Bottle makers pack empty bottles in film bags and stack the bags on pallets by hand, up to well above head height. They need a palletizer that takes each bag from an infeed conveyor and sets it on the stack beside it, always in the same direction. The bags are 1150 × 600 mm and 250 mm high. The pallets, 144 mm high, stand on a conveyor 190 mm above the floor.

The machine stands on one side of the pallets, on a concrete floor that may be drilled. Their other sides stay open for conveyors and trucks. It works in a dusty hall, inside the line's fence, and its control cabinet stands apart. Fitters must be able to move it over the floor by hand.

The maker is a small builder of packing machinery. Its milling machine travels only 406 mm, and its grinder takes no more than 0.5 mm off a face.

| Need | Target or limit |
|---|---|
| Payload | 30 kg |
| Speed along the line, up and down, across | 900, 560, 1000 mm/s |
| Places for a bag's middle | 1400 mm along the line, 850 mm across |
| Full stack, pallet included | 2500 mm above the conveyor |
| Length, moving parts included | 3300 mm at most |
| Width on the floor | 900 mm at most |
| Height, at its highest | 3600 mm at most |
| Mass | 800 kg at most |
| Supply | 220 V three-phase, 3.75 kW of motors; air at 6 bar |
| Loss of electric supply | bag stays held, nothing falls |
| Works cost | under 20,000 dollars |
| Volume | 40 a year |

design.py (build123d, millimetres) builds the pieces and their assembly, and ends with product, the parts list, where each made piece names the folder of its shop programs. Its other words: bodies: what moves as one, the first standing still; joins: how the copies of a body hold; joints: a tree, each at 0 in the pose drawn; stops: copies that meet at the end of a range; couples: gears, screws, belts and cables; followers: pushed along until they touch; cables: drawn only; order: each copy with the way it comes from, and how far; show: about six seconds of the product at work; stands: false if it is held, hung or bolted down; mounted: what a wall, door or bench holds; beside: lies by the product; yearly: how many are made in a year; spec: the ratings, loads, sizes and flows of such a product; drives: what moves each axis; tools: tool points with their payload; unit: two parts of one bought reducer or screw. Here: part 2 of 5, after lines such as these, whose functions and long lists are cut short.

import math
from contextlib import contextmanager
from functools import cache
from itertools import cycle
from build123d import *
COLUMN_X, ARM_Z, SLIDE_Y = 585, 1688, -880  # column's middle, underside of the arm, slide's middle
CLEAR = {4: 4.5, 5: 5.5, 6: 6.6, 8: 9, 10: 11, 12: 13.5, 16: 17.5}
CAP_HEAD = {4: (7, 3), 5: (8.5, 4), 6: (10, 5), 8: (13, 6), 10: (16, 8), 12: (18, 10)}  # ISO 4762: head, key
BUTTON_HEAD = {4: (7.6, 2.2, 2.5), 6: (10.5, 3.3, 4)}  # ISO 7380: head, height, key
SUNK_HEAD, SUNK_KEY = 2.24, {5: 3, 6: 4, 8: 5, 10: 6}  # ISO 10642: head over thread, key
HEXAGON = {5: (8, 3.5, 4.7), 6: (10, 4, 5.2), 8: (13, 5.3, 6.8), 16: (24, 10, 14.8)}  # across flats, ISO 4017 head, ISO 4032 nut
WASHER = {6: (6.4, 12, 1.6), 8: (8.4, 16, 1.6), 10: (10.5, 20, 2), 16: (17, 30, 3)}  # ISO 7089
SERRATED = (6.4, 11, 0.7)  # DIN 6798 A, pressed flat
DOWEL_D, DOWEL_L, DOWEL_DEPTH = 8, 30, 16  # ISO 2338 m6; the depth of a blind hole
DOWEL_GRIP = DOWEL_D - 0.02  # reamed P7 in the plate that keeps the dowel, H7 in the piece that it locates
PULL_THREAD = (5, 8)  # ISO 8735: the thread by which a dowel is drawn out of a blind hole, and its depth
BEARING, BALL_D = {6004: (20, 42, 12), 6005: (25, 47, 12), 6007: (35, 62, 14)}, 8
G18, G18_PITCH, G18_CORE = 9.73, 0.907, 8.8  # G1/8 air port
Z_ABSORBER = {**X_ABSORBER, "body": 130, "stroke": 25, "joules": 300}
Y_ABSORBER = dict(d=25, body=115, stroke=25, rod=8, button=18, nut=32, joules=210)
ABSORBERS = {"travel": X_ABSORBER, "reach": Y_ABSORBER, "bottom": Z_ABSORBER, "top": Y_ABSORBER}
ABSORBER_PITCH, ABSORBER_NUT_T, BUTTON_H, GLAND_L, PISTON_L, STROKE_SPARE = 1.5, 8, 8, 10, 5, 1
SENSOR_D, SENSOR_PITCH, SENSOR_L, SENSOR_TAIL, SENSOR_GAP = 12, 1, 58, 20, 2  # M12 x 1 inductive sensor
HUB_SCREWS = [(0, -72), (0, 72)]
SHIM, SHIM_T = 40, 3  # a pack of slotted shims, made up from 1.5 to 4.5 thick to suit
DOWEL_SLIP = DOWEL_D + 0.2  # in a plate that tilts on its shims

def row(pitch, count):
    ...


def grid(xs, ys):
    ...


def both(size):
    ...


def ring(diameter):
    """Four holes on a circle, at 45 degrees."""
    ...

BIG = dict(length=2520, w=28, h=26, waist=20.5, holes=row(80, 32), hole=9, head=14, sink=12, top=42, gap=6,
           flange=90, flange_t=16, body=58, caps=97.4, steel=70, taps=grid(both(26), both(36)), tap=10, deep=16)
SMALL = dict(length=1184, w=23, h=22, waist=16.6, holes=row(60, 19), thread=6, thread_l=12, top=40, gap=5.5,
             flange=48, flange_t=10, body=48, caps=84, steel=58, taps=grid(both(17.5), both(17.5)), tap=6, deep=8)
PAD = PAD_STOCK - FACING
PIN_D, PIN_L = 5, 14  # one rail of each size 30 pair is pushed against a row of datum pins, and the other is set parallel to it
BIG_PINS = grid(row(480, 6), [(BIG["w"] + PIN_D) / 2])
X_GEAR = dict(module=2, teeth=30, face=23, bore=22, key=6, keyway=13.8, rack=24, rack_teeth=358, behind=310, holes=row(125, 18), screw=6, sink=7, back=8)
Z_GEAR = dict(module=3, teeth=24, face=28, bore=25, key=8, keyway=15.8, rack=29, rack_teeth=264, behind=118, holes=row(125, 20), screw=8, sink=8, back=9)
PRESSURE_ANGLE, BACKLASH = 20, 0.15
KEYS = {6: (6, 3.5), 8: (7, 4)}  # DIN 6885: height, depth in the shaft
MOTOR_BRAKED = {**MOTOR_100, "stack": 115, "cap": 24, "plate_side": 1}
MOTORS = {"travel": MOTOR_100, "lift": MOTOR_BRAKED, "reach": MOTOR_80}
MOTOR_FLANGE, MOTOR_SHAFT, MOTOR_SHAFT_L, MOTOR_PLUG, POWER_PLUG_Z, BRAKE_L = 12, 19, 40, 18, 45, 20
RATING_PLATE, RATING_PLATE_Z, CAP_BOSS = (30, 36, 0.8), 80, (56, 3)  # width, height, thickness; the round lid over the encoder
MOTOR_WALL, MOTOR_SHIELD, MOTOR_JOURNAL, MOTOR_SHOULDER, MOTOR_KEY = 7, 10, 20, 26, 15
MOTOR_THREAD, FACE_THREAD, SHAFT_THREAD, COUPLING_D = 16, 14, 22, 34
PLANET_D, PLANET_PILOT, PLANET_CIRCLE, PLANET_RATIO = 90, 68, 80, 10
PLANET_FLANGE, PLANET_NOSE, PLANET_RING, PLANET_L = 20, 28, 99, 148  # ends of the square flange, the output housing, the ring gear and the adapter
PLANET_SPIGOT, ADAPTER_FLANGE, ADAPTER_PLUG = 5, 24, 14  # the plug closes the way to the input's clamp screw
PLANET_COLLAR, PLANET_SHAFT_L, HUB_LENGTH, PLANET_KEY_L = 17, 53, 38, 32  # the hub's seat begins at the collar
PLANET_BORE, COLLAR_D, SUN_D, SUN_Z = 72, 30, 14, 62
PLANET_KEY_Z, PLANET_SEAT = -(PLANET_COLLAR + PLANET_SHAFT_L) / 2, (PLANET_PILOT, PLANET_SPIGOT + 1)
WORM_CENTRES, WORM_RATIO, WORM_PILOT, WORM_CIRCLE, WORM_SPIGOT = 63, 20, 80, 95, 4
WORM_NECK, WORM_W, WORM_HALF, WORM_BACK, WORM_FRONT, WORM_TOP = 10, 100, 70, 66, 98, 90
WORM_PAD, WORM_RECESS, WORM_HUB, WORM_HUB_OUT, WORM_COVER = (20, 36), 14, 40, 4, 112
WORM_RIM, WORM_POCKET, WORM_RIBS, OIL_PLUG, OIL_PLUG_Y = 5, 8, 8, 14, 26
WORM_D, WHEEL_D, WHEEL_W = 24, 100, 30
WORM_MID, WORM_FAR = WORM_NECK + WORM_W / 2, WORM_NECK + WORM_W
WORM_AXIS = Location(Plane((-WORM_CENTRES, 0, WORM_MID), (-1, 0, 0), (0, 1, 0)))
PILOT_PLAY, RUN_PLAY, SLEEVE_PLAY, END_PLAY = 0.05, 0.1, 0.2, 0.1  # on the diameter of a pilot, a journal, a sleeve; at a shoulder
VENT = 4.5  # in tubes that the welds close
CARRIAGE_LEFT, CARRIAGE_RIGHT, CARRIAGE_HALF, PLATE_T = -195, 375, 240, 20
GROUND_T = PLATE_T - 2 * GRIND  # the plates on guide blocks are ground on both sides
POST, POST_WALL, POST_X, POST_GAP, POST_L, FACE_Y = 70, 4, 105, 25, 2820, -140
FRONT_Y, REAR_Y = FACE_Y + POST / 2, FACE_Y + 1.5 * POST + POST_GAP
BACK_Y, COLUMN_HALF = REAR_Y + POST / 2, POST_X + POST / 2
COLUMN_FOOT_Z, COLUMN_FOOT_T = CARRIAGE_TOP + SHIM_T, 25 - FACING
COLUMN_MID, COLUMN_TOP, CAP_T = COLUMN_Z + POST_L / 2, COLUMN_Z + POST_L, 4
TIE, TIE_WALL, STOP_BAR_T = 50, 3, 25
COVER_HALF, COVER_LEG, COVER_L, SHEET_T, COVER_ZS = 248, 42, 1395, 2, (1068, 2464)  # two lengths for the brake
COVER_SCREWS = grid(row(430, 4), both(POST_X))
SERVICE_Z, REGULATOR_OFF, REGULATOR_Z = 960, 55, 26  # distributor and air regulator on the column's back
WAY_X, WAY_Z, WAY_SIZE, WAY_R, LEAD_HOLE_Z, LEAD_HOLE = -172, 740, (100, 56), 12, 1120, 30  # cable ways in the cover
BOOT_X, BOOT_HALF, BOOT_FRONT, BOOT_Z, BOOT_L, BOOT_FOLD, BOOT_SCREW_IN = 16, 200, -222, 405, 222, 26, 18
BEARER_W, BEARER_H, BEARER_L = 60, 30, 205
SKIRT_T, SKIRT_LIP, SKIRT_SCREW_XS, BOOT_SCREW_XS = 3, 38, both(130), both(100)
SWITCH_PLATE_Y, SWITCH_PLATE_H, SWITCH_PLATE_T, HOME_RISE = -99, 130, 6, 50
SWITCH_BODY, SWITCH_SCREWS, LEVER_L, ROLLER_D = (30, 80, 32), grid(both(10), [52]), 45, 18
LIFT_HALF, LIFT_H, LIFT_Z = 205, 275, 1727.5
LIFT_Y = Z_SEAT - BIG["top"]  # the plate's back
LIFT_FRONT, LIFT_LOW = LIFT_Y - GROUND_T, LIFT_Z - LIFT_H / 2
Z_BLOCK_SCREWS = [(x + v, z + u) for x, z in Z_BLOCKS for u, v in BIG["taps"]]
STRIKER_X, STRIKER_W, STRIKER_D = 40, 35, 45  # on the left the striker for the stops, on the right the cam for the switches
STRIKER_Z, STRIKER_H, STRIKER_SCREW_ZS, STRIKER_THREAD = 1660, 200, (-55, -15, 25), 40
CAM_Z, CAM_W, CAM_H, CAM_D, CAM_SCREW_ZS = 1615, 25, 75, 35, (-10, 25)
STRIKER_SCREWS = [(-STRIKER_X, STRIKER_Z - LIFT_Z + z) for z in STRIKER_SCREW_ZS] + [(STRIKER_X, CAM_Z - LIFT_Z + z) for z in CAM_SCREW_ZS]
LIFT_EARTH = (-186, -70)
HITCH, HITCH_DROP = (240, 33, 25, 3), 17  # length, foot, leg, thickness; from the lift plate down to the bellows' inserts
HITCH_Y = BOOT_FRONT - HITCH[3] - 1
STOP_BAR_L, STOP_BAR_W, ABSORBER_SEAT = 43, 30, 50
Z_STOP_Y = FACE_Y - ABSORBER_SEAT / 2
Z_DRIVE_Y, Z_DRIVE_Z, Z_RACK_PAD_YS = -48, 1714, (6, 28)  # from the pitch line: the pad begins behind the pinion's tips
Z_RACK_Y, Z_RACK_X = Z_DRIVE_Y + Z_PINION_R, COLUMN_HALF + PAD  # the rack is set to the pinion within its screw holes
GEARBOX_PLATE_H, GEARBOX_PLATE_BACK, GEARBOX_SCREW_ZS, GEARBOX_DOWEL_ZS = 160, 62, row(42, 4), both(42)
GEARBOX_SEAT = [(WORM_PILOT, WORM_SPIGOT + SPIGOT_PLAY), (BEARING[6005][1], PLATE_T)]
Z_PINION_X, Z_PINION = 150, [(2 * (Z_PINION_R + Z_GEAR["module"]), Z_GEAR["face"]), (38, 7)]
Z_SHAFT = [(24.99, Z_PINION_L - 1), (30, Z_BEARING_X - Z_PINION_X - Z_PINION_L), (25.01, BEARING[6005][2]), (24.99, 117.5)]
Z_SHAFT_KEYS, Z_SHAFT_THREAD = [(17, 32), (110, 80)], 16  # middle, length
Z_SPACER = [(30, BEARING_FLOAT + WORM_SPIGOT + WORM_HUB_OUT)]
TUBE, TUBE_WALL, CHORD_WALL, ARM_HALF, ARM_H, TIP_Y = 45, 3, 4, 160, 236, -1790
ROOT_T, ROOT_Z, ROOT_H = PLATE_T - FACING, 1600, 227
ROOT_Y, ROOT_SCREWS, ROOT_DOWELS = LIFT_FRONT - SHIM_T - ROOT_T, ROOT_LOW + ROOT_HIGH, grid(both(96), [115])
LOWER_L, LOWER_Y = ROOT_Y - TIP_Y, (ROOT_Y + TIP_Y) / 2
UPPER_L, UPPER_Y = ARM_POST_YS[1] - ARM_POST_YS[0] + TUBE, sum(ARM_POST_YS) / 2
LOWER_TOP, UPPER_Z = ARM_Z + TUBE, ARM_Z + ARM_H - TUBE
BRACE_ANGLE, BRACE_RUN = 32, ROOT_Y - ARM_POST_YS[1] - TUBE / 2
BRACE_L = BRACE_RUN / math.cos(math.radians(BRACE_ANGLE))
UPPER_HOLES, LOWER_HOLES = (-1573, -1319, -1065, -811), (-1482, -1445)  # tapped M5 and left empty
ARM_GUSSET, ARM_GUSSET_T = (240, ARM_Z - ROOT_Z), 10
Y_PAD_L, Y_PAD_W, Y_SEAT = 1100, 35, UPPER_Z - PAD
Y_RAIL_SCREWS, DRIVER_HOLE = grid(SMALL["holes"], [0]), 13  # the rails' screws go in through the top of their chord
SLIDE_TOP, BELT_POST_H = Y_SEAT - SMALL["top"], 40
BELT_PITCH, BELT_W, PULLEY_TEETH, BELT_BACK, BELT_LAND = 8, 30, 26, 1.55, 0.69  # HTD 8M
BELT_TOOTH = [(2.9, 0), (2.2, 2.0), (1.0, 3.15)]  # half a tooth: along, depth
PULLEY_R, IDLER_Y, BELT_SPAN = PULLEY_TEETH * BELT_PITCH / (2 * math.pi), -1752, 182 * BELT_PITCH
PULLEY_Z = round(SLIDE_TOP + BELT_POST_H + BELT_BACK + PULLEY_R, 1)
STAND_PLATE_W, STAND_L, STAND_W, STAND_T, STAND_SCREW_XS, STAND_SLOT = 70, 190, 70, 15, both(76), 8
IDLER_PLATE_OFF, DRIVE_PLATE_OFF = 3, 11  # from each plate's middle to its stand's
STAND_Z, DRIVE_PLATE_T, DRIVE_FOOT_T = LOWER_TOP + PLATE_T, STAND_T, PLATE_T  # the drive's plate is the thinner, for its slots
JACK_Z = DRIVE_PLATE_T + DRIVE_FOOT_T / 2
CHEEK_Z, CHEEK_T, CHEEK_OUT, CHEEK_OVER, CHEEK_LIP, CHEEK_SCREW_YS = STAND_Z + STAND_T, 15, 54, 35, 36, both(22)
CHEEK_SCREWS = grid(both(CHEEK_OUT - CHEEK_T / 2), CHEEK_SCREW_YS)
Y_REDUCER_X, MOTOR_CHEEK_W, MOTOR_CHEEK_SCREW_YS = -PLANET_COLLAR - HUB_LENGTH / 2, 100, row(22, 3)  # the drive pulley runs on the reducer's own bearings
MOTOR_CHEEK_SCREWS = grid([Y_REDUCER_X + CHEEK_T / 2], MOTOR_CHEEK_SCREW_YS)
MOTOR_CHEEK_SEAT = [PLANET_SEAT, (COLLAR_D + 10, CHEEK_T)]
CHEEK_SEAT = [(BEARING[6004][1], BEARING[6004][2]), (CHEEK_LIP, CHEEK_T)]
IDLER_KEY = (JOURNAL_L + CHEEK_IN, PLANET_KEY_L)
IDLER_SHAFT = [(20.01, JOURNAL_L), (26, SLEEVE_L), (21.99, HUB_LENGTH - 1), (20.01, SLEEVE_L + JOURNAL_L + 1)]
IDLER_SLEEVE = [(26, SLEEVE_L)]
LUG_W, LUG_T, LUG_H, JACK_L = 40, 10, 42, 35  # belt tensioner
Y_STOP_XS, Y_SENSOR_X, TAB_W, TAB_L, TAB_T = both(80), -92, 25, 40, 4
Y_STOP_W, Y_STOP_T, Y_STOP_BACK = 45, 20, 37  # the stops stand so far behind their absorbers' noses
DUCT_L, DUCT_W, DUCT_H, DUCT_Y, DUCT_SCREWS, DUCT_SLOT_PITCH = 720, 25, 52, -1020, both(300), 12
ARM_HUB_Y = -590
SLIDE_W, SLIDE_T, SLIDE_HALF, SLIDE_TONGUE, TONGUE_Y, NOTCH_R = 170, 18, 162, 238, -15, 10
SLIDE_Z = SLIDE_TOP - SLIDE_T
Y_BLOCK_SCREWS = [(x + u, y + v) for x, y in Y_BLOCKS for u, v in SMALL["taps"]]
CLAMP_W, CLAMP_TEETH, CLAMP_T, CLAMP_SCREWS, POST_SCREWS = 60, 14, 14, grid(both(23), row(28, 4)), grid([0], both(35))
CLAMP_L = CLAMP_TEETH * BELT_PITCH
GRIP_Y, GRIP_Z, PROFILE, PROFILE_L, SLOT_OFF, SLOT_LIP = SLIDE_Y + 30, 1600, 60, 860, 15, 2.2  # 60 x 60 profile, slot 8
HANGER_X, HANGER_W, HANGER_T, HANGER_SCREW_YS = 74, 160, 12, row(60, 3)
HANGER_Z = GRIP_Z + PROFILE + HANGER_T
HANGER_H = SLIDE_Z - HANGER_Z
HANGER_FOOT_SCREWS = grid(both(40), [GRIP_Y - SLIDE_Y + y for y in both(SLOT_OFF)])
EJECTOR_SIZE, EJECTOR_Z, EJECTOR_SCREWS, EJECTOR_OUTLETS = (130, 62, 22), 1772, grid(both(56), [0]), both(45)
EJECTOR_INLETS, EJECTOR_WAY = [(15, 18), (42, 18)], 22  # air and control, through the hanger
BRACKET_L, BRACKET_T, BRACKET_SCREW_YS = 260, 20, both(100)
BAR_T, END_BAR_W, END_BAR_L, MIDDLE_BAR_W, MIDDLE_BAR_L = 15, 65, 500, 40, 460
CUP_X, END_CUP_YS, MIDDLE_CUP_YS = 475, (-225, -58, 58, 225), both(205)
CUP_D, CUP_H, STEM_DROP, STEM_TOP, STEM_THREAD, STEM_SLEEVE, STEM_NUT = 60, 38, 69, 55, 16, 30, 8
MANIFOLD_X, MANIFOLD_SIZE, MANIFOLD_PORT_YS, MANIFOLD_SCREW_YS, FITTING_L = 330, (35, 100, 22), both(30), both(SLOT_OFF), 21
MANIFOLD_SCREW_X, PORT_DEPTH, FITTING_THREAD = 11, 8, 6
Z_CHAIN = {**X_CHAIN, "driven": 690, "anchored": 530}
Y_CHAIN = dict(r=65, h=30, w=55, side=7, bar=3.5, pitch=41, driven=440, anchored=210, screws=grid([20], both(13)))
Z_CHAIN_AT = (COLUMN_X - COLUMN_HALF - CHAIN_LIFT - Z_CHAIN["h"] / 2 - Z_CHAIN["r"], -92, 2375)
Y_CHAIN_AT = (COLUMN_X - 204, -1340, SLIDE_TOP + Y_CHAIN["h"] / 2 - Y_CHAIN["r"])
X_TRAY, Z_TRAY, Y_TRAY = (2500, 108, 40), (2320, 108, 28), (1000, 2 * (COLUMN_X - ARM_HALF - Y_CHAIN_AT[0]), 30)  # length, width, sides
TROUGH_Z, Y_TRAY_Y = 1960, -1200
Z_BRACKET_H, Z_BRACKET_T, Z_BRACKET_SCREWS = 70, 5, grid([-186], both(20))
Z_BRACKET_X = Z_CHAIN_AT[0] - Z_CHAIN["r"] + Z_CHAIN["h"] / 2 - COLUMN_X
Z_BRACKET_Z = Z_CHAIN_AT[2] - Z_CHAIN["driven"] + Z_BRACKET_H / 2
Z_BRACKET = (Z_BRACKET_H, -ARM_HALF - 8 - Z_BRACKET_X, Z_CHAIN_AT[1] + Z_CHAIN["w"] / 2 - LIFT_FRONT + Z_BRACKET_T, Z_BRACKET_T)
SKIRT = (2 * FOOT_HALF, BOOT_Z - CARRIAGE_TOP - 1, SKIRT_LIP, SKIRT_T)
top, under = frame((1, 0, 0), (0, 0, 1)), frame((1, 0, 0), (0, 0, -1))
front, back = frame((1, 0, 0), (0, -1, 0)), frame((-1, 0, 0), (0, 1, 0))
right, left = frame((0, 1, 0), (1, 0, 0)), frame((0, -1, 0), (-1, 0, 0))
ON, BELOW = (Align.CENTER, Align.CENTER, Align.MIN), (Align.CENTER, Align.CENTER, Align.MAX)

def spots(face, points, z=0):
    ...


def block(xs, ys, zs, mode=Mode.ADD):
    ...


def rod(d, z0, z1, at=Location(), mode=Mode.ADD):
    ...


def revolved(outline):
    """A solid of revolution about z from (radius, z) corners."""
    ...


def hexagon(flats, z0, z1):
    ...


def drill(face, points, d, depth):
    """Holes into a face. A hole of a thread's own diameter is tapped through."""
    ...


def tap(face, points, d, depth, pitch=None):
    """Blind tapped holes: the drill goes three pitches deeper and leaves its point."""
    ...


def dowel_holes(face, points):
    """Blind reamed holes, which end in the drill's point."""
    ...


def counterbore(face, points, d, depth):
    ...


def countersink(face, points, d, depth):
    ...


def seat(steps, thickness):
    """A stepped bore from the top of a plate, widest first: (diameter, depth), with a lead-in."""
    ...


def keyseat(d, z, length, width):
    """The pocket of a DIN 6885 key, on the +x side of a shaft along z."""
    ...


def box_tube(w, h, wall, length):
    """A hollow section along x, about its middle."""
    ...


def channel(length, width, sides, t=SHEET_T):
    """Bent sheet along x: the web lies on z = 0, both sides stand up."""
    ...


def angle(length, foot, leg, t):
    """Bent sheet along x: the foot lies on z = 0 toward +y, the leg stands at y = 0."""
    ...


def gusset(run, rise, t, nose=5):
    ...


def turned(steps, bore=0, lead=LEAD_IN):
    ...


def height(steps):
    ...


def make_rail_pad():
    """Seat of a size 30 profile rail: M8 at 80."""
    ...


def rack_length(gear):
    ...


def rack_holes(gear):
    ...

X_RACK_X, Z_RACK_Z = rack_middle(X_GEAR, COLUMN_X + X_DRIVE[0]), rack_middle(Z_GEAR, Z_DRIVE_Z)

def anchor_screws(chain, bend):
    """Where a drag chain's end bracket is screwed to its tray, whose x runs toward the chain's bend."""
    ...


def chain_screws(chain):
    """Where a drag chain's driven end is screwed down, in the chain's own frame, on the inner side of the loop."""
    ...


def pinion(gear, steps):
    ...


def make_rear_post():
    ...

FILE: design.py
@cache
def make_rack_post():
    """The right rear post, with room for the taps of the rack's pad."""
    with BuildPart() as post:
        add(make_rear_post())
        drill(front(Z_RACK_Z - COLUMN_MID, -POST / 2, REAR_Y - Z_RACK_Y), [(x, -y) for x, y in rack_holes(Z_GEAR)], CLEAR[8], POST_WALL)
    return post.part


@cache
def make_column_tie():
    with BuildPart() as tie:
        add(box_tube(TIE, TIE, TIE_WALL, 2 * POST_X - POST))
        drill(under(z=-TIE / 2), [(0, 0)], VENT, TIE_WALL)
    return tie.part


@cache
def make_stop_tie():
    """Solid, since a lift stop is welded to it"""
    with BuildPart() as tie:
        Box(2 * POST_X - POST, TIE, TIE)
    return tie.part


@cache
def make_post_spacer():
    with BuildPart() as spacer:
        add(box_tube(POST, TIE, TIE_WALL, POST_GAP))
        drill(under(z=-TIE / 2), [(0, 0)], VENT, TIE_WALL)
    return spacer.part


@cache
def make_column_cap():
    with BuildPart() as cap:
        with BuildSketch():
            RectangleRounded(2 * COLUMN_HALF, BACK_Y - FACE_Y, 2 * POST_WALL)
        extrude(amount=CAP_T)
    return cap.part


@cache
def make_lift_datum_pad():
    with BuildPart() as pad:
        add(make_rail_pad())
        drill(top(z=PAD), BIG_PINS, PIN_D, PAD)
    return pad.part


@cache
def make_lift_rack_pad():
    with BuildPart() as pad:
        block(both(round(rack_length(Z_GEAR)) / 2), Z_RACK_PAD_YS, (0, PAD))
        drill(top(z=PAD), rack_holes(Z_GEAR), Z_GEAR["screw"], PAD)
    return pad.part


@cache
def make_lift_stop():
    """The top absorber strikes it."""
    with BuildPart() as bar:
        block((-STOP_BAR_L, 0), both(STOP_BAR_W / 2), both(STOP_BAR_T / 2))
    return bar.part


@cache
def make_absorber_seat():
    """Holds the bottom absorber, M33 x 1.5, inside the closed bellows"""
    with BuildPart() as bar:
        Box(ABSORBER_SEAT, ABSORBER_SEAT, STOP_BAR_T, align=ON)
        drill(top(z=STOP_BAR_T), [(0, 0)], Z_ABSORBER["d"], STOP_BAR_T)
    return bar.part


@cache
def make_switch_plate():
    with BuildPart() as plate:
        Box(2 * POST_X - POST, SWITCH_PLATE_H, SWITCH_PLATE_T, align=BELOW)
        drill(top(), [(x, y) for x, rise in SWITCH_SCREWS for y in both(rise)], 4, SWITCH_PLATE_T)  # takes the switch head up or head down
        drill(top(), [(-STRIKER_X, HOME_RISE)], SENSOR_D, SWITCH_PLATE_T)
    return plate.part


@cache
def make_boot_bearer():
    return box_tube(BEARER_W, BEARER_H, SHEET_T, BEARER_L)


@cache
def make_lift_trough():
    with BuildPart() as trough:
        add(channel(*Z_TRAY))
        drill(top(z=SHEET_T), anchor_screws(Z_CHAIN, Z_CHAIN_AT[2] - TROUGH_Z), CLEAR[5], SHEET_T)
    return trough.part


@cache
def make_upper_cover():
    """Closes the column's back; the lift bellows runs against its right wing."""
    with BuildPart() as cover:
        add(channel(COVER_L, 2 * COVER_HALF, COVER_LEG))
        drill(top(z=SHEET_T), COVER_SCREWS, CLEAR[4], SHEET_T)
    return cover.part


@cache
def make_lower_cover():
    with BuildPart() as cover:
        add(make_upper_cover())
        face = top(-COVER_ZS[0], 0, SHEET_T)
        drill(face, grid([SERVICE_Z + dz for _, dz in HUB_SCREWS], both(POST_X)), CLEAR[4], SHEET_T)
        drill(face, [(LEAD_HOLE_Z, 0)], LEAD_HOLE, SHEET_T)
        with BuildSketch():
            with Locations((WAY_Z - COVER_ZS[0], WAY_X)):
                RectangleRounded(*WAY_SIZE, WAY_R)
        extrude(amount=SHEET_T, mode=Mode.SUBTRACT)
    return cover.part


@cache
def make_skirt():
    """Closes the gap under the lift bellows and carries its lower end."""
    with BuildPart() as skirt:
        add(angle(*SKIRT))
        drill(top(z=SKIRT_T), grid(SKIRT_SCREW_XS, [BOOT_Z - COLUMN_FOOT_Z - COLUMN_FOOT_T / 2]), CLEAR[6], SKIRT_T)
        drill(front(), grid(BOOT_SCREW_XS, [BOOT_SCREW_IN]), CLEAR[6], SKIRT_T)
    return skirt.part


# ================================================================ lift carriage
@cache
def make_lift_plate():
    """On four size 30 flanged blocks: M10 at 72 x 52."""
    with BuildPart() as plate:
        Box(2 * LIFT_HALF, LIFT_H, GROUND_T, align=ON)
        face = top(z=GROUND_T)
        root_seat, gearbox_seat = face * Pos(0, ROOT_Z - LIFT_Z), face * Pos(LIFT_HALF - PLATE_T / 2, Z_DRIVE_Z - LIFT_Z)
        counterbore(face, Z_BLOCK_SCREWS, 10, GROUND_T)
        countersink(face, STRIKER_SCREWS, 10, GROUND_T)
        drill(root_seat, ROOT_SCREWS, 12, GROUND_T)
        drill(root_seat, ROOT_DOWELS, DOWEL_GRIP, GROUND_T)
        drill(gearbox_seat, grid([0], GEARBOX_SCREW_ZS), CLEAR[10], GROUND_T)
        drill(gearbox_seat, grid([0], GEARBOX_DOWEL_ZS), DOWEL_GRIP, GROUND_T)
        drill(face * Pos(0, Z_BRACKET_Z - LIFT_Z), Z_BRACKET_SCREWS, 6, GROUND_T)
        drill(face, [LIFT_EARTH], 6, GROUND_T)
        tap(front(y=-LIFT_H / 2), grid(BOOT_SCREW_XS, [GROUND_T / 2]), 6, 12)  # for the bellows' hitch
    return plate.part


def lift_bar(width, length, depth, screws):
    with BuildPart() as bar:
        Box(width, length, depth, align=BELOW)
        tap(top(), grid([0], screws), 10, 19)
    return bar.part


@cache
def make_striker():
    """Its lower end covers the bottom absorber's nose, and its upper end holds the top absorber."""
    with BuildPart() as bar:
        add(lift_bar(STRIKER_W, STRIKER_H, STRIKER_D, STRIKER_SCREW_ZS))
        tap(back(0, STRIKER_H / 2, LIFT_Y - Z_STOP_Y), [(0, 0)], ABSORBERS["top"]["d"], STRIKER_THREAD, ABSORBER_PITCH)
    return bar.part


@cache
def make_switch_cam():
    """Its ends trip the limit switches, whose rollers then run along its side."""
    return lift_bar(CAM_W, CAM_H, CAM_D, CAM_SCREW_ZS)


@cache
def make_bellows_hitch():
    """The lift bellows' free end is drawn up behind its leg, and screwed to it from the front."""
    with BuildPart() as hitch:
        add(angle(*HITCH))
        drill(top(z=HITCH[3]), grid(BOOT_SCREW_XS, [LIFT_Y - GROUND_T / 2 - HITCH_Y]), CLEAR[6], HITCH[3])
        drill(front(), grid(BOOT_SCREW_XS, [HITCH_DROP]), CLEAR[6], HITCH[3])
    return hitch.part


@cache
def make_gearbox_plate():
    """Pilot of a size 63 worm gearbox, which alone locates the pinion shaft; behind it a through bore, in which a 6005 bearing floats."""
    with BuildPart() as plate:
        block((LIFT_Y - Z_DRIVE_Y, GEARBOX_PLATE_BACK), both(GEARBOX_PLATE_H / 2), (0, PLATE_T))
        seat(GEARBOX_SEAT, PLATE_T)
        countersink(under(), ring(WORM_CIRCLE), 8, PLATE_T)
        tap(left(LIFT_Y - Z_DRIVE_Y), grid(GEARBOX_SCREW_ZS, [PLATE_T / 2]), 10, 19)
        dowel_holes(left(LIFT_Y - Z_DRIVE_Y), grid(GEARBOX_DOWEL_ZS, [PLATE_T / 2]))
    return plate.part


@cache
def make_lift_shaft():
    with BuildPart() as shaft:
        add(turned(Z_SHAFT))
        for z, length in Z_SHAFT_KEYS:
            add(keyseat(Z_GEAR["bore"], z, length, Z_GEAR["key"]), mode=Mode.SUBTRACT)
        for end in (under(), top(z=height(Z_SHAFT))):
            tap(end, [(0, 0)], 8, Z_SHAFT_THREAD)
    return shaft.part


@cache
def make_lift_pinion():
    return pinion(Z_GEAR, Z_PINION)


@cache
def make_lift_spacer():
    return turned(Z_SPACER, Z_GEAR["bore"] + SLEEVE_PLAY)


@cache
def make_lift_chain_bracket():
    with BuildPart() as bracket:
        add(angle(*Z_BRACKET))
        drill(top(z=Z_BRACKET_T), [(z, x - Z_BRACKET_X) for x, z in Z_BRACKET_SCREWS], CLEAR[6], Z_BRACKET_T)
        drill(front(Z_CHAIN_AT[2] - Z_BRACKET_Z, 0, Z_CHAIN_AT[1] - LIFT_FRONT + Z_BRACKET_T), chain_screws(Z_CHAIN), 5, Z_BRACKET_T)
    return bracket.part


# ================================================================ arm
@cache
def make_root_plate():
    """Its back is ground flat after welding; the shims under its screws set the arm level and square."""
    with BuildPart() as plate:
        block(both(ARM_HALF), (0, ROOT_H), (0, ROOT_T))
        drill(top(z=ROOT_T), ROOT_SCREWS, CLEAR[12], ROOT_T)
        drill(top(z=ROOT_T), ROOT_DOWELS, DOWEL_SLIP, ROOT_T)
    return plate.part


@cache
def make_near_chord():
    with BuildPart() as chord:
        add(box_tube(TUBE, TUBE, CHORD_WALL, LOWER_L))
        drill(front(-LOWER_Y, -TUBE / 2), grid(LOWER_HOLES, [0]), 5, CHORD_WALL)
    return chord.part


@cache
def make_far_chord():
    with BuildPart() as chord:
        add(box_tube(TUBE, TUBE, CHORD_WALL, LOWER_L))
        drill(top(DUCT_Y - LOWER_Y, 0, TUBE / 2), grid(DUCT_SCREWS, [0]), 4, CHORD_WALL)
        drill(back(ARM_HUB_Y - LOWER_Y, TUBE / 2), [(y, x) for x, y in HUB_SCREWS], 4, CHORD_WALL)
    return chord.part


@cache
def make_top_chord():
    with BuildPart() as chord:
        add(box_tube(TUBE, TUBE, TUBE_WALL, UPPER_L))
        drill(top(z=TUBE / 2), Y_RAIL_SCREWS, DRIVER_HOLE, TUBE_WALL)
        drill(under(z=-TUBE / 2), Y_RAIL_SCREWS, CLEAR[6], TUBE_WALL)
        drill(front(-UPPER_Y, -TUBE / 2), grid(UPPER_HOLES, [0]), 5, TUBE_WALL)
    return chord.part


@cache
def make_chord_cap():
    with BuildPart() as cap:
        with BuildSketch():
            RectangleRounded(TUBE, TUBE, 2 * TUBE_WALL)
        extrude(amount=SHEET_T)
    return cap.part


def vented(length):
    with BuildPart() as tube:
        add(box_tube(TUBE, TUBE, TUBE_WALL, length))
        drill(under(z=-TUBE / 2), [(0, 0)], VENT, TUBE_WALL)
    return tube.part


@cache
def make_arm_post():
    return vented(ARM_H - 2 * TUBE)


@cache
def make_arm_tie():
    return vented(2 * (ARM_HALF - TUBE))


@cache
def make_brace():
    """Both ends are cut plumb."""
    skew = TUBE / 2 * math.tan(math.radians(BRACE_ANGLE))
    with BuildPart() as brace:
        with BuildSketch(Plane.XZ):
            Polygon(*[(end * BRACE_L / 2 - side * skew, side * TUBE / 2) for end, side in ((-1, -1), (1, -1), (1, 1), (-1, 1))], align=None)
        extrude(amount=TUBE / 2, both=True)
        add(vented(BRACE_L + TUBE), mode=Mode.INTERSECT)
    return brace.part


@cache
def make_arm_gusset():
    return gusset(*ARM_GUSSET, ARM_GUSSET_T, 10)


@cache
def make_reach_pad():
    """Seat of a size 25 profile rail: M6 at 60, from behind. The rail's screws clamp it to the chord, over packing that makes it straight.
    The rails come with the slide, which sets them parallel."""
    with BuildPart() as pad:
        Box(Y_PAD_L, Y_PAD_W, PAD, align=ON)
        drill(top(z=PAD), Y_RAIL_SCREWS, CLEAR[6], PAD)
    return pad.part


@cache
def make_idler_plate():
    with BuildPart() as plate:
        Box(2 * ARM_HALF, STAND_PLATE_W, PLATE_T, align=ON)
        drill(top(z=PLATE_T), grid(STAND_SCREW_XS, [IDLER_PLATE_OFF]), 10, PLATE_T)
    return plate.part


@cache
def make_drive_plate():
    """Its slots let the belt be tightened"""
    with BuildPart() as plate:
        with BuildSketch():
            Rectangle(2 * ARM_HALF, STAND_PLATE_W)
            with Locations(*grid(STAND_SCREW_XS, [DRIVE_PLATE_OFF])):
                SlotCenterToCenter(STAND_SLOT, CLEAR[10], rotation=90, mode=Mode.SUBTRACT)
        extrude(amount=DRIVE_PLATE_T)
    return plate.part


def stand_foot(hole, t, cheek_screws):
    with BuildPart() as foot:
        Box(STAND_L, STAND_W, t, align=ON)
        drill(top(z=t), grid(STAND_SCREW_XS, [0]), hole, t)
        countersink(under(), cheek_screws, 8, t)
    return foot.part


@cache
def make_idler_foot():
    return stand_foot(CLEAR[10], STAND_T, CHEEK_SCREWS)


@cache
def make_drive_foot():
    return stand_foot(10, DRIVE_FOOT_T, MOTOR_CHEEK_SCREWS)


@cache
def make_bearing_cheek():
    """Seat of a 6004 bearing."""
    with BuildPart() as cheek:
        block(both(STAND_W / 2), (CHEEK_Z - PULLEY_Z, CHEEK_OVER), (0, CHEEK_T))
        seat(CHEEK_SEAT, CHEEK_T)
        tap(front(y=CHEEK_Z - PULLEY_Z), grid(CHEEK_SCREW_YS, [CHEEK_T / 2]), 8, 18)
    return cheek.part


@cache
def make_reducer_cheek():
    """Seat of a size 90 planetary reducer"""
    with BuildPart() as cheek:
        block(both(MOTOR_CHEEK_W / 2), (CHEEK_Z - PULLEY_Z, PLANET_D / 2), (0, CHEEK_T))
        seat(MOTOR_CHEEK_SEAT, CHEEK_T)
        counterbore(under(), ring(PLANET_CIRCLE), 6, CHEEK_T)
        tap(front(y=CHEEK_Z - PULLEY_Z), grid(MOTOR_CHEEK_SCREW_YS, [CHEEK_T / 2]), 8, 18)
    return cheek.part


@cache
def make_idler_shaft():
    with BuildPart() as shaft:
        add(turned(IDLER_SHAFT))
        add(keyseat(X_GEAR["bore"], *IDLER_KEY, X_GEAR["key"]), mode=Mode.SUBTRACT)
    return shaft.part


@cache
def make_idler_sleeve():
    return turned(IDLER_SLEEVE, BEARING[6004][0] + SLEEVE_PLAY)


@cache
def make_jack_lug():
    with BuildPart() as lug:
        block(both(LUG_W / 2), (0, LUG_H), both(LUG_T / 2))
        drill(top(z=LUG_T / 2), [(0, JACK_Z)], 8, LUG_T)
    return lug.part

@cache
def make_reach_stop():
    drop = UPPER_Z + TUBE - 2 * TUBE_WALL - SLIDE_Z - SLIDE_T / 2
    with BuildPart() as stop:
        block(both(Y_STOP_W / 2), (-Y_STOP_W / 2, drop), (-Y_STOP_T, 0))
        drill(top(), [(0, 0)], Y_ABSORBER["d"], Y_STOP_T)
    return stop.part


@cache
def make_sensor_tab():
    edge = TUBE - ARM_HALF - Y_SENSOR_X
    with BuildPart() as tab:
        block((edge, edge + TAB_L), both(TAB_W / 2), (-TAB_T, 0))
        drill(top(), [(0, 0)], SENSOR_D, TAB_T)
    return tab.part


@cache
def make_reach_tray():
    with BuildPart() as tray:
        add(channel(*Y_TRAY))
        drill(top(z=SHEET_T), anchor_screws(Y_CHAIN, Y_TRAY_Y - Y_CHAIN_AT[1]), CLEAR[5], SHEET_T)
    return tray.part


# ================================================================ slide and gripper
@cache
def make_slide_plate():
    """Under four size 25 square blocks: M6 at 35 x 35. The tongue drives the drag chain."""
    with BuildPart() as plate:
        block((-SLIDE_TONGUE, SLIDE_HALF), both(SLIDE_W / 2), (0, SLIDE_T))
        with BuildSketch():
            with Locations((-SLIDE_HALF, TONGUE_Y)):
                RectangleRounded(SLIDE_W, SLIDE_W, NOTCH_R, align=(Align.MAX, Align.MIN))
        extrude(amount=SLIDE_T, mode=Mode.SUBTRACT)
        face = top(z=SLIDE_T)
        drill(face, Y_BLOCK_SCREWS + POST_SCREWS + grid(both(HANGER_X), HANGER_SCREW_YS), CLEAR[6], SLIDE_T)
        drill(face * Pos(Y_CHAIN_AT[0] - COLUMN_X, Y_CHAIN_AT[1] - SLIDE_Y), [(side, -along) for along, side in chain_screws(Y_CHAIN)], 5, SLIDE_T)
    return plate.part


@cache
def make_belt_post():
    with BuildPart() as post:
        Box(CLAMP_W, CLAMP_L, BELT_POST_H, align=ON)
        tap(top(z=BELT_POST_H), CLAMP_SCREWS, 6, 14)
        tap(under(), POST_SCREWS, 6, 14)
    return post.part


@cache
def make_hanger():
    with BuildPart() as hanger:
        block(both(HANGER_W / 2), (0, HANGER_H), both(HANGER_T / 2))
        face = top(0, EJECTOR_Z - HANGER_Z, HANGER_T / 2)
        drill(face, EJECTOR_INLETS, EJECTOR_WAY, HANGER_T)  # for hose and control cable
        drill(face, EJECTOR_SCREWS, 5, HANGER_T)
        for edge in (front(), back(y=HANGER_H)):
            tap(edge, grid(HANGER_SCREW_YS, [0]), 6, 16)
    return hanger.part


@cache
def make_hanger_foot():
    with BuildPart() as foot:
        Box(2 * HANGER_X + HANGER_T + 4, HANGER_W, HANGER_T, align=ON)
        countersink(under(), grid(both(HANGER_X), HANGER_SCREW_YS), 6, HANGER_T)
        drill(top(z=HANGER_T), HANGER_FOOT_SCREWS, CLEAR[6], HANGER_T)
    return foot.part


def profile_section():
    """Outline and hollows of the 60 x 60 profile with two 8 mm T-slots a side."""
    half = PROFILE / 2
    slot = [(4, 0), (4, SLOT_LIP), (8, SLOT_LIP), (8, 5), (4, 9)]  # from the slot's middle, under the face
    slot += [(-along, depth) for along, depth in reversed(slot)]
    side = [(half - 1.5, half), *[(off + along, half - depth) for off in (SLOT_OFF, -SLOT_OFF) for along, depth in slot], (1.5 - half, half)]
    cross = [(18.5, 9), (9, 9), (9, 18.5)]
    turns = lambda points: [(x * c - y * s, x * s + y * c) for c, s in ((1, 0), (0, 1), (-1, 0), (0, -1)) for x, y in points]
    return turns(side), [turns(cross)]


@cache
def make_gripper_beam():
    outline, hollows = profile_section()
    with BuildPart() as beam:
        with BuildSketch(Plane.YZ):
            Polygon(*outline, align=None)
            Polygon(*hollows[0], align=None, mode=Mode.SUBTRACT)
        extrude(amount=PROFILE_L / 2, both=True)
        for end in (left(-PROFILE_L / 2), right(PROFILE_L / 2)):
            tap(end, grid(both(SLOT_OFF), both(SLOT_OFF)), 6, 18)
    return beam.part


@cache
def make_end_bracket():
    with BuildPart() as bracket:
        Box(BRACKET_L, PROFILE, BRACKET_T, align=ON)
        drill(top(z=BRACKET_T), grid(both(SLOT_OFF), both(SLOT_OFF)), CLEAR[6], BRACKET_T)
        tap(front(y=-PROFILE / 2), grid(BRACKET_SCREW_YS, [BRACKET_T / 2]), 6, 18)
    return bracket.part


@cache
def make_end_bar():
    inner = CUP_X - PROFILE_L / 2
    with BuildPart() as bar:
        block(both(END_BAR_L / 2), (inner - END_BAR_W, inner), (0, BAR_T))
        drill(top(z=BAR_T), grid(END_CUP_YS, [0]), STEM_THREAD + 0.5, BAR_T)
        drill(top(z=BAR_T), grid(BRACKET_SCREW_YS, [inner - BRACKET_T / 2]), CLEAR[6], BAR_T)
    return bar.part


@cache
def make_middle_bar():
    with BuildPart() as bar:
        Box(MIDDLE_BAR_L, MIDDLE_BAR_W, BAR_T, align=ON)
        drill(top(z=BAR_T), grid(MIDDLE_CUP_YS, [0]), STEM_THREAD + 0.5, BAR_T)
        drill(top(z=BAR_T), grid(both(SLOT_OFF), [0]), CLEAR[6], BAR_T)
    return bar.part


def manifold_ports():
    """Two ports on each long side and one at each end of the gallery."""
    w, length, h = MANIFOLD_SIZE
    return [side(x, y, h / 2) for side, x in ((right, w / 2), (left, -w / 2)) for y in MANIFOLD_PORT_YS] + [front(0, -length / 2, h / 2), back(0, length / 2, h / 2)]


@cache
def make_manifold():
    """One vacuum inlet and five outlets, all G1/8."""
    w, length, h = MANIFOLD_SIZE
    with BuildPart() as manifold:
        Box(w, length, h, align=ON)
        drill(front(0, -length / 2, h / 2), [(0, 0)], G18_CORE, length)
        drill(right(w / 2, 0, h / 2), grid(MANIFOLD_PORT_YS, [0]), G18_CORE, w)
        for port in manifold_ports():
            drill(port, [(0, 0)], G18, PORT_DEPTH)
        drill(top(z=h), grid([MANIFOLD_SCREW_X], MANIFOLD_SCREW_YS), CLEAR[6], h)
    return manifold.part


# ================================================================ bought: fasteners
def shank(d, length, start=0):
    return [(0, -length), (d / 2 - 0.6, -length), (d / 2, 0.6 - length), (d / 2, start)]


@cache
def make_cap_screw(d, length):
    head, key = CAP_HEAD[d]
    with BuildPart() as screw:
        add(revolved([*shank(d, length), (head / 2, 0), (head / 2, 0.9 * d), (head / 2 - 0.09 * d, d), (0, d)]))
        add(hexagon(key, 0.45 * d, d), mode=Mode.SUBTRACT)
    return screw.part


@cache
def make_button_screw(d, length):
    head, h, key = BUTTON_HEAD[d]
    with BuildPart() as screw:
        add(revolved([*shank(d, length), (head / 2, 0), (head / 2, 0.15 * h), (0.45 * head, 0.4 * h), (0.2 * head, h), (0, h)]))
        add(hexagon(key, 0.4 * h, h), mode=Mode.SUBTRACT)
    return screw.part


@cache
def make_countersunk_screw(d, length):
    with BuildPart() as screw:
        add(revolved([*shank(d, length, (1 - SUNK_HEAD) * d / 2), (SUNK_HEAD * d / 2, 0), (0, 0)]))
        add(hexagon(SUNK_KEY[d], -0.44 * d, 0), mode=Mode.SUBTRACT)
    return screw.part


@cache
def make_bolt(d, length):
    flats, h, _ = HEXAGON[d]
    with BuildPart() as bolt:
        add(revolved([*shank(d, length), (0, 0)]))
        add(hexagon(flats, 0, h))
    return bolt.part


@cache
def make_nut(d, h=None):
    flats, _, usual = HEXAGON[d]
    with BuildPart() as nut:
        add(hexagon(flats, 0, h or usual))
        rod(d, 0, usual, mode=Mode.SUBTRACT)
    return nut.part


@cache
def make_washer(d):
    bore, outside, t = WASHER[d]
    return sleeve(outside, bore, 0, t)


@cache
def make_shim_pack(d):
    """Its slot opens toward +y."""
    with BuildPart() as pack:
        with BuildSketch():
            RectangleRounded(SHIM, SHIM, 4)
            with Locations((0, SHIM / 2)):
                SlotCenterToCenter(SHIM, CLEAR[d], rotation=90, mode=Mode.SUBTRACT)
        extrude(amount=SHIM_T)
    return pack.part


@cache
def make_serrated_washer():
    bore, outside, t = SERRATED
    return sleeve(outside, bore, 0, t)


@cache
def make_dowel(d, length):
    r, lead = d / 2, d / 10
    return revolved([(0, 0), (r - lead, 0), (r, lead), (r, length - lead), (r - lead, length), (0, length)])


@cache
def make_pull_dowel():
    with BuildPart() as dowel:
        add(make_dowel(DOWEL_D, DOWEL_L))
        tap(top(z=DOWEL_L), [(0, 0)], *PULL_THREAD)
    return dowel.part


@cache
def make_stud(d, length):
    return revolved([*shank(d, length), (0, 0)])


@cache
def make_slot_nut():
    """Slides into the end of an 8 mm slot; z = 0 is the profile's face."""
    with BuildPart() as nut:
        with BuildSketch(Plane.YZ):
            half = [(3.9, -1), (3.9, -SLOT_LIP), (7.8, -SLOT_LIP), (7.8, -4.9), (4.5, -8.2)]
            Polygon(*half, *[(-y, z) for y, z in reversed(half)], align=None)
        extrude(amount=8, both=True)
        drill(top(), [(0, 0)], 6, 9)
    return nut.part


@cache
def make_key(width, length):
    with BuildPart() as key:
        with BuildSketch():
            SlotOverall(length, width)
        extrude(amount=KEYS[width][0])
    return key.part


def sleeve(outside, bore, z0, z1):
    return revolved([(bore / 2, z0), (outside / 2, z0), (outside / 2, z1), (bore / 2, z1)])


@cache
def make_bearing_ring(number, outer):
    bore, outside, width = BEARING[number]
    race = bore + 0.32 * (outside - bore)
    return sleeve(outside, race + 0.5, 0, width) if outer else sleeve(race, bore, 0, width)


@cache
def make_support_bearing_ring(outer):
    bore, outside, width = BEARING[6007]
    with BuildPart() as part:
        add(make_bearing_ring(6007, outer))
        with Locations((0, 0, width / 2)):
            Torus((bore + outside) / 4, (BALL_D + RUN_PLAY * outer) / 2, mode=Mode.SUBTRACT if outer else Mode.ADD)
    return part.part


def piston_z():
    return -BUTTON_H - STROKE_SPARE - GLAND_L


@cache
def make_absorber(axis):
    """The nose, on z = 0, is the hard stop; the plunger's button sinks into it."""
    size = ABSORBERS[axis]
    with BuildPart() as body:
        with Locations((0, 0, -size["body"])):
            add(turned([(size["d"], size["body"])]))
        rod(size["button"] + 1, -BUTTON_H - STROKE_SPARE, 0, mode=Mode.SUBTRACT)
        rod(size["rod"] + RUN_PLAY, piston_z(), 0, mode=Mode.SUBTRACT)
        rod(size["button"] + RUN_PLAY, piston_z() - PISTON_L - size["stroke"] - 2 * STROKE_SPARE, piston_z(), mode=Mode.SUBTRACT)
    return body.part


@cache
def make_absorber_plunger(axis):
    size = ABSORBERS[axis]
    with BuildPart() as plunger:
        rod(size["button"], piston_z() - PISTON_L, piston_z())
        rod(size["rod"], piston_z(), size["stroke"] - BUTTON_H)
        rod(size["button"], size["stroke"] - BUTTON_H, size["stroke"])
    return plunger.part


@cache
def make_absorber_nut(axis):
    with BuildPart() as nut:
        add(hexagon(ABSORBERS[axis]["nut"], 0, ABSORBER_NUT_T))
        rod(ABSORBERS[axis]["d"], 0, ABSORBER_NUT_T, mode=Mode.SUBTRACT)
    return nut.part


# ================================================================ bought: guides and racks
def rail_bar(size, length, play=0):
    w, waist, h = size["w"] / 2 + play, size["waist"] / 2 + play, size["h"]
    side = [(w, -play), (w, 0.45 * h), (waist, 0.58 * h), (waist, 0.68 * h), (w, 0.8 * h), (w, 0.95 * h + play), (w - 0.05 * h, h + play)]
    with BuildPart() as bar:
        with BuildSketch(Plane.YZ):
            Polygon(*side, *[(-y, z) for y, z in reversed(side)], align=None)
        extrude(amount=length / 2, both=True)
    return bar.part


def rail_block(size):
    steel, z = both(size["steel"] / 2), size["top"]
    with BuildPart() as carriage:
        block(steel, both(size["body"] / 2), (size["gap"], z))
        block(steel, both(size["flange"] / 2), (z - size["flange_t"], z))
        block(both(size["caps"] / 2), both(size["body"] / 2 - 1), (size["gap"], z - 2))  # end caps with wipers
        add(rail_bar(size, size["caps"], 0.15), mode=Mode.SUBTRACT)
        drill(top(z=z), size["taps"], size["tap"], size["deep"])
    return carriage.part


@cache
def make_big_rail():
    with BuildPart() as rail:
        add(rail_bar(BIG, BIG["length"]))
        with Locations(*spots(top(z=BIG["h"]), grid(BIG["holes"], [0]))):
            CounterBoreHole(BIG["hole"] / 2, BIG["head"] / 2, BIG["sink"])
    return rail.part


@cache
def make_big_block():
    return rail_block(BIG)


@cache
def make_small_rail():
    with BuildPart() as rail:
        add(rail_bar(SMALL, SMALL["length"]))
        drill(under(), Y_RAIL_SCREWS, SMALL["thread"], SMALL["thread_l"])
    return rail.part


@cache
def make_small_block():
    return rail_block(SMALL)


def rack(gear):
    """Along x, the pitch line on y = 0, the teeth toward -y."""
    m, end, slope = gear["module"], rack_length(gear) / 2, math.tan(math.radians(PRESSURE_ANGLE))
    root, heel = 1.25 * m, gear["rack"] - m
    flanks = [(side * (math.pi * m / 4 + y * slope), y) for side, y in ((-1, root), (-1, -m), (1, -m), (1, root))]
    teeth = [(middle + x, y) for middle in row(math.pi * m, gear["rack_teeth"]) for x, y in flanks]
    with BuildPart() as bar:
        extrude(Face(Wire.make_polygon([(-end, root), *teeth, (end, root), (end, heel), (-end, heel)])), amount=gear["rack"], dir=(0, 0, 1))
        with Locations(*spots(top(z=gear["rack"]), rack_holes(gear))):
            CounterBoreHole(CLEAR[gear["screw"]] / 2, CAP_HEAD[gear["screw"]][0] / 2 + 0.5, gear["sink"])
    return bar.part


@cache
def make_travel_rack():
    return rack(X_GEAR)


@cache
def make_lift_rack():
    return rack(Z_GEAR)


# ================================================================ bought: servo motors, the shaft toward -z, the sockets toward +x
def octagon(motor, z0, z1):
    """A square frame whose corners are cut back for the flange screws."""
    flats = motor["circle"] - CAP_HEAD[motor["screw"]][0] - 3
    with BuildPart() as prism:
        with BuildSketch(Plane.XY.offset(z0)):
            Rectangle(motor["frame"], motor["frame"])
            Rectangle(flats, flats, rotation=45, mode=Mode.INTERSECT)
        extrude(amount=z1 - z0)
    return prism.part


def flange(size, z0, z1):
    with BuildPart() as plate:
        with BuildSketch(Plane.XY.offset(z0)):
            RectangleRounded(size, size, 8)
        extrude(amount=z1 - z0)
    return plate.part


def motor_socket(motor, z, d):
    at = right(motor["frame"] / 2, 0, z)
    rod(d + 4, -1, 4, at)
    rod(d, 4, MOTOR_PLUG, at)


def windings(axis):
    """Where stator and magnets begin and end."""
    return MOTOR_FLANGE + 10, MOTORS[axis]["stack"] - MOTOR_SHIELD - 10 - BRAKE_L * (axis == "lift")


def encoder_plug_z(axis):
    return MOTORS[axis]["stack"] + MOTORS[axis]["cap"] / 2


@cache
def make_motor_case(axis):
    motor = MOTORS[axis]
    with BuildPart() as case:
        add(flange(motor["frame"], 0, MOTOR_FLANGE))
        add(octagon(motor, MOTOR_FLANGE, motor["stack"]))
        rod(motor["pilot"] - PILOT_PLAY, -3, 0)
        motor_socket(motor, POWER_PLUG_Z, 22)
        with Locations((right if motor["plate_side"] > 0 else left)(motor["plate_side"] * motor["frame"] / 2, 0, RATING_PLATE_Z)):
            Box(*RATING_PLATE, align=ON)
        rod(motor["frame"] - 2 * MOTOR_WALL, MOTOR_FLANGE, motor["stack"] - MOTOR_SHIELD, mode=Mode.SUBTRACT)
        rod(MOTOR_JOURNAL + RUN_PLAY, -3, motor["stack"], mode=Mode.SUBTRACT)
        drill(top(z=MOTOR_FLANGE), ring(motor["circle"]), CLEAR[motor["screw"]], MOTOR_FLANGE)
    return case.part


@cache
def make_stator(axis):
    return sleeve(MOTORS[axis]["frame"] - 2 * MOTOR_WALL, MOTORS[axis]["rotor"] + 1, *windings(axis))


@cache
def make_brake():
    end = MOTOR_BRAKED["stack"] - MOTOR_SHIELD
    return sleeve(MOTOR_BRAKED["frame"] - 2 * MOTOR_WALL, MOTOR_SHOULDER + 1, end - BRAKE_L, end)


@cache
def make_encoder_cap(axis):
    motor = MOTORS[axis]
    end = motor["stack"] + motor["cap"]
    with BuildPart() as cap:
        add(octagon(motor, motor["stack"], end))
        chamfer(cap.faces().sort_by(Axis.Z)[-1].edges(), 4)
        rod(CAP_BOSS[0], end, end + CAP_BOSS[1])
        motor_socket(motor, encoder_plug_z(axis), 15)
        rod(motor["rotor"] + 6, motor["stack"], end - 8, mode=Mode.SUBTRACT)
    return cap.part


@cache
def make_rotor(axis):
    motor = MOTORS[axis]
    with BuildPart() as rotor:
        rod(MOTOR_SHAFT, -MOTOR_SHAFT_L, -3)
        block((0, MOTOR_SHAFT / 2 + 2.5), both(3), (-MOTOR_SHAFT_L + 4, -MOTOR_KEY))
        rod(MOTOR_JOURNAL, -3, motor["stack"] + 8)
        rod(MOTOR_SHOULDER, MOTOR_FLANGE + END_PLAY, motor["stack"] - MOTOR_SHIELD - END_PLAY)
        rod(motor["rotor"], *windings(axis))
        rod(motor["rotor"], motor["stack"] + 8, motor["stack"] + 10)  # the encoder's disc
    return rotor.part


def input_coupling(d, z0, z1, at=Location()):
    """The keyed hollow of a reducer's input, whose motor flange lies on z = z1."""
    rod(d, z0, z1 - 6, at)
    rod(MOTOR_SHAFT, z1 - MOTOR_SHAFT_L, z1, at, Mode.SUBTRACT)
    with Locations(at * Pos(0, 0, z1)):
        Box(MOTOR_SHAFT / 2 + 2.8, 6, MOTOR_SHAFT_L, align=(Align.MIN, Align.CENTER, Align.MAX), mode=Mode.SUBTRACT)


def motor_seat(motor, at):
    rod(motor["pilot"], -4, 0, at, Mode.SUBTRACT)
    drill(at, ring(motor["circle"]), motor["screw"], MOTOR_THREAD)


# ================================================================ bought: reducers
@cache
def make_reducer_nose():
    with BuildPart() as nose:
        add(flange(PLANET_D, 0, PLANET_FLANGE))
        rod(PLANET_D - 2, PLANET_FLANGE, PLANET_NOSE)
        rod(PLANET_PILOT - PILOT_PLAY, -PLANET_SPIGOT, 0)
        rod(COLLAR_D + RUN_PLAY, -PLANET_SPIGOT, PLANET_NOSE, mode=Mode.SUBTRACT)
        drill(under(), ring(PLANET_CIRCLE), 6, FACE_THREAD)
    return nose.part


@cache
def make_ring_gear():
    return sleeve(PLANET_D, PLANET_BORE, PLANET_NOSE, PLANET_RING)


@cache
def make_reducer_adapter(axis):
    motor = MOTORS[axis]
    with BuildPart() as adapter:
        rod(PLANET_D, PLANET_RING, PLANET_L - ADAPTER_FLANGE)
        add(flange(motor["frame"], PLANET_L - ADAPTER_FLANGE, PLANET_L))
        rod(ADAPTER_PLUG, -2, 1.5, front(0, -PLANET_D / 2, (PLANET_RING + PLANET_L - ADAPTER_FLANGE) / 2))
        rod(COUPLING_D + 2, PLANET_RING, PLANET_L, mode=Mode.SUBTRACT)
        motor_seat(motor, top(z=PLANET_L))
    return adapter.part


@cache
def make_planet_carrier():
    with BuildPart() as carrier:
        rod(X_GEAR["bore"] - 0.01, -PLANET_SHAFT_L, -PLANET_COLLAR)
        rod(COLLAR_D, -PLANET_COLLAR, PLANET_NOSE + END_PLAY)
        rod(PLANET_BORE - 1, PLANET_NOSE + END_PLAY, PLANET_RING - END_PLAY)
        rod(SUN_D + 1, SUN_Z - 1, PLANET_RING, mode=Mode.SUBTRACT)
        add(keyseat(X_GEAR["bore"], PLANET_KEY_Z, PLANET_KEY_L, X_GEAR["key"]), mode=Mode.SUBTRACT)
        drill(under(z=-PLANET_SHAFT_L), [(0, 0)], 8, SHAFT_THREAD)
    return carrier.part


@cache
def make_sun_gear():
    with BuildPart() as sun:
        rod(SUN_D, SUN_Z, PLANET_RING + 2)
        input_coupling(COUPLING_D, PLANET_RING + 2, PLANET_L)
    return sun.part


@cache
def make_worm_case():
    """Size 63: the output along z from the flange on z = 0, the worm along y."""
    foot_holes = grid((20 - WORM_FRONT, WORM_BACK - 12), both(WORM_HALF - 12))
    with BuildSketch(Plane.XY.offset(WORM_FAR)) as pockets:  # between the ribs round the cover
        with Locations(((WORM_BACK - WORM_FRONT + WORM_RECESS) / 2, 0)):
            Rectangle(WORM_BACK + WORM_FRONT - WORM_RECESS - 2 * WORM_RIM, 2 * (WORM_HALF - WORM_RIM))
        Circle(WORM_COVER / 2 + 1, mode=Mode.SUBTRACT)
        with Locations(*foot_holes):
            Circle(2 * WORM_RIM, mode=Mode.SUBTRACT)
        with PolarLocations(WORM_HALF, WORM_RIBS):
            Rectangle(WORM_HALF, WORM_RIM, mode=Mode.SUBTRACT)
    with BuildPart() as case:
        block((-WORM_FRONT, WORM_BACK), both(WORM_HALF), (WORM_NECK, WORM_FAR))
        fillet(case.edges().filter_by(Axis.Z), 8)
        nose = (-WORM_FRONT, WORM_RECESS - WORM_FRONT)
        block(nose, both(WORM_HALF), (WORM_NECK + WORM_PAD[0], WORM_FAR - WORM_PAD[0]), Mode.SUBTRACT)  # leaves four machined pads
        block((-WORM_FRONT, 6 - WORM_FRONT), both(WORM_HALF - WORM_PAD[1]), (WORM_NECK, WORM_FAR), Mode.SUBTRACT)
        rod(2 * (WORM_FRONT - WORM_CENTRES - 3), -WORM_HALF - 4, WORM_HALF, WORM_AXIS)
        drill(left(-WORM_FRONT, 0, WORM_MID), grid([y + dy for y in both(WORM_HALF - WORM_PAD[1] / 2 - 2) for dy in both(7)], both((WORM_W - WORM_PAD[0]) / 2)), 8.5, 6)
        with Locations(*spots(front(-16, -WORM_HALF, WORM_MID), grid([30], row(16, 5)))):  # cooling ribs
            Box(70, 10, 6, align=BELOW, mode=Mode.SUBTRACT)
        rod(WORM_COVER, 0, WORM_NECK)
        rod(WORM_PILOT - PILOT_PLAY, -WORM_SPIGOT, 0)
        rod(70, WORM_HALF, WORM_TOP - MOTOR_THREAD, WORM_AXIS)
        with Locations(WORM_AXIS):
            add(flange(MOTOR_BRAKED["frame"], WORM_TOP - MOTOR_THREAD, WORM_TOP))
        motor_seat(MOTOR_BRAKED, WORM_AXIS * Pos(0, 0, WORM_TOP))
        rod(WORM_D + 2, 10 - WORM_HALF, WORM_TOP, WORM_AXIS, Mode.SUBTRACT)
        rod(COUPLING_D + 2, WORM_TOP - MOTOR_SHAFT_L - 7, WORM_TOP, WORM_AXIS, Mode.SUBTRACT)
        rod(WHEEL_D + 6, WORM_MID - WHEEL_W / 2 - END_PLAY, WORM_MID + WHEEL_W / 2 + END_PLAY, mode=Mode.SUBTRACT)
        rod(WORM_HUB + RUN_PLAY, -WORM_SPIGOT, WORM_FAR, mode=Mode.SUBTRACT)
        drill(under(), ring(WORM_CIRCLE), 8, FACE_THREAD)
        drill(top(z=WORM_FAR), foot_holes, 8.5, WORM_PAD[0])
        extrude(pockets.sketch, amount=WORM_POCKET, dir=(0, 0, -1), mode=Mode.SUBTRACT)
        oil_plug = left(-WORM_FRONT, OIL_PLUG_Y, WORM_MID)
        rod(OIL_PLUG + 4, -8, 0, oil_plug)
        with Locations(oil_plug):
            add(hexagon(OIL_PLUG, 0, 5))
    return case.part


@cache
def make_worm_cover():
    with BuildPart() as cover:
        add(sleeve(WORM_COVER, WORM_HUB + 22, WORM_FAR, WORM_FAR + 3))
        with Locations((0, 0, WORM_FAR)), PolarLocations(WORM_CIRCLE / 2, 8):
            Cylinder(4, 3, align=ON, mode=Mode.SUBTRACT)
    return cover.part


@cache
def make_worm_wheel():
    ends = (WORM_HUB_OUT, WORM_FAR + WORM_HUB_OUT)
    with BuildPart() as wheel:
        rod(WORM_HUB, *ends)
        rod(WHEEL_D, WORM_MID - WHEEL_W / 2, WORM_MID + WHEEL_W / 2)
        rod(Z_GEAR["bore"], *ends, mode=Mode.SUBTRACT)
        block((0, Z_GEAR["keyway"]), both(Z_GEAR["key"] / 2), ends, Mode.SUBTRACT)
    return wheel.part


@cache
def make_worm():
    with BuildPart() as worm:
        rod(WORM_D, 11 - WORM_HALF, WORM_TOP - MOTOR_SHAFT_L)
        input_coupling(COUPLING_D, WORM_TOP - MOTOR_SHAFT_L - 6, WORM_TOP)
    return worm.part


# ================================================================ bought: belt drive
def tooth(middle, play=0):
    """Corners of one belt tooth: along the belt, and inward from its pitch line."""
    half = [(along + play, BELT_LAND + depth + (play if depth else -play)) for along, depth in BELT_TOOTH]
    return [(middle - along, depth) for along, depth in half] + [(middle + along, depth) for along, depth in reversed(half)]


def on_belt(s, depth):
    """The point s along the loop, from the top of the idler toward the drive pulley."""
    half, r = BELT_SPAN + math.pi * PULLEY_R, PULLEY_R - depth
    if s >= half:
        x, y = on_belt(s - half, depth)
        return BELT_SPAN - x, -y
    turn = max(s - BELT_SPAN, 0) / PULLEY_R
    return min(s, BELT_SPAN) + r * math.sin(turn), r * math.cos(turn)


@cache
def make_belt():
    """Cut from the roll; its two ends meet under the clamp."""
    inside = [on_belt(*corner) for k in range(2 * BELT_SPAN // BELT_PITCH + PULLEY_TEETH) for corner in tooth((k + 0.5) * BELT_PITCH)]
    with BuildSketch() as outside:
        with Locations((BELT_SPAN / 2, 0)):
            SlotCenterToCenter(BELT_SPAN, 2 * (PULLEY_R + BELT_BACK))
    with BuildPart() as belt:
        extrude(Pos(0, 0, -BELT_W / 2) * Face(outside.wire(), [Wire.make_polygon(inside)]), amount=BELT_W, dir=(0, 0, 1), clean=False)
    return belt.part


@cache
def make_pulley():
    rim = [on_belt(BELT_SPAN + along, depth + 0.2) for along, depth in tooth(BELT_PITCH / 2, 0.2)]
    groove = [Vector(x - BELT_SPAN, y) for x, y in rim]
    outline = [corner.rotate(Axis.Z, -360 * k / PULLEY_TEETH) for k in range(PULLEY_TEETH) for corner in groove]
    face = BELT_W / 2 + 1
    with BuildPart() as pulley:
        extrude(Pos(0, 0, -face) * Face(Wire.make_polygon(outline)), amount=2 * face, dir=(0, 0, 1))
        for side in (top(), under()):
            rod(2 * PULLEY_R + 6, face, face + 2, side)
        rod(45, *both(HUB_LENGTH / 2))
        rod(X_GEAR["bore"], *both(HUB_LENGTH / 2), mode=Mode.SUBTRACT)
        block((0, X_GEAR["keyway"]), both(X_GEAR["key"] / 2), both(HUB_LENGTH / 2), Mode.SUBTRACT)
    return pulley.part
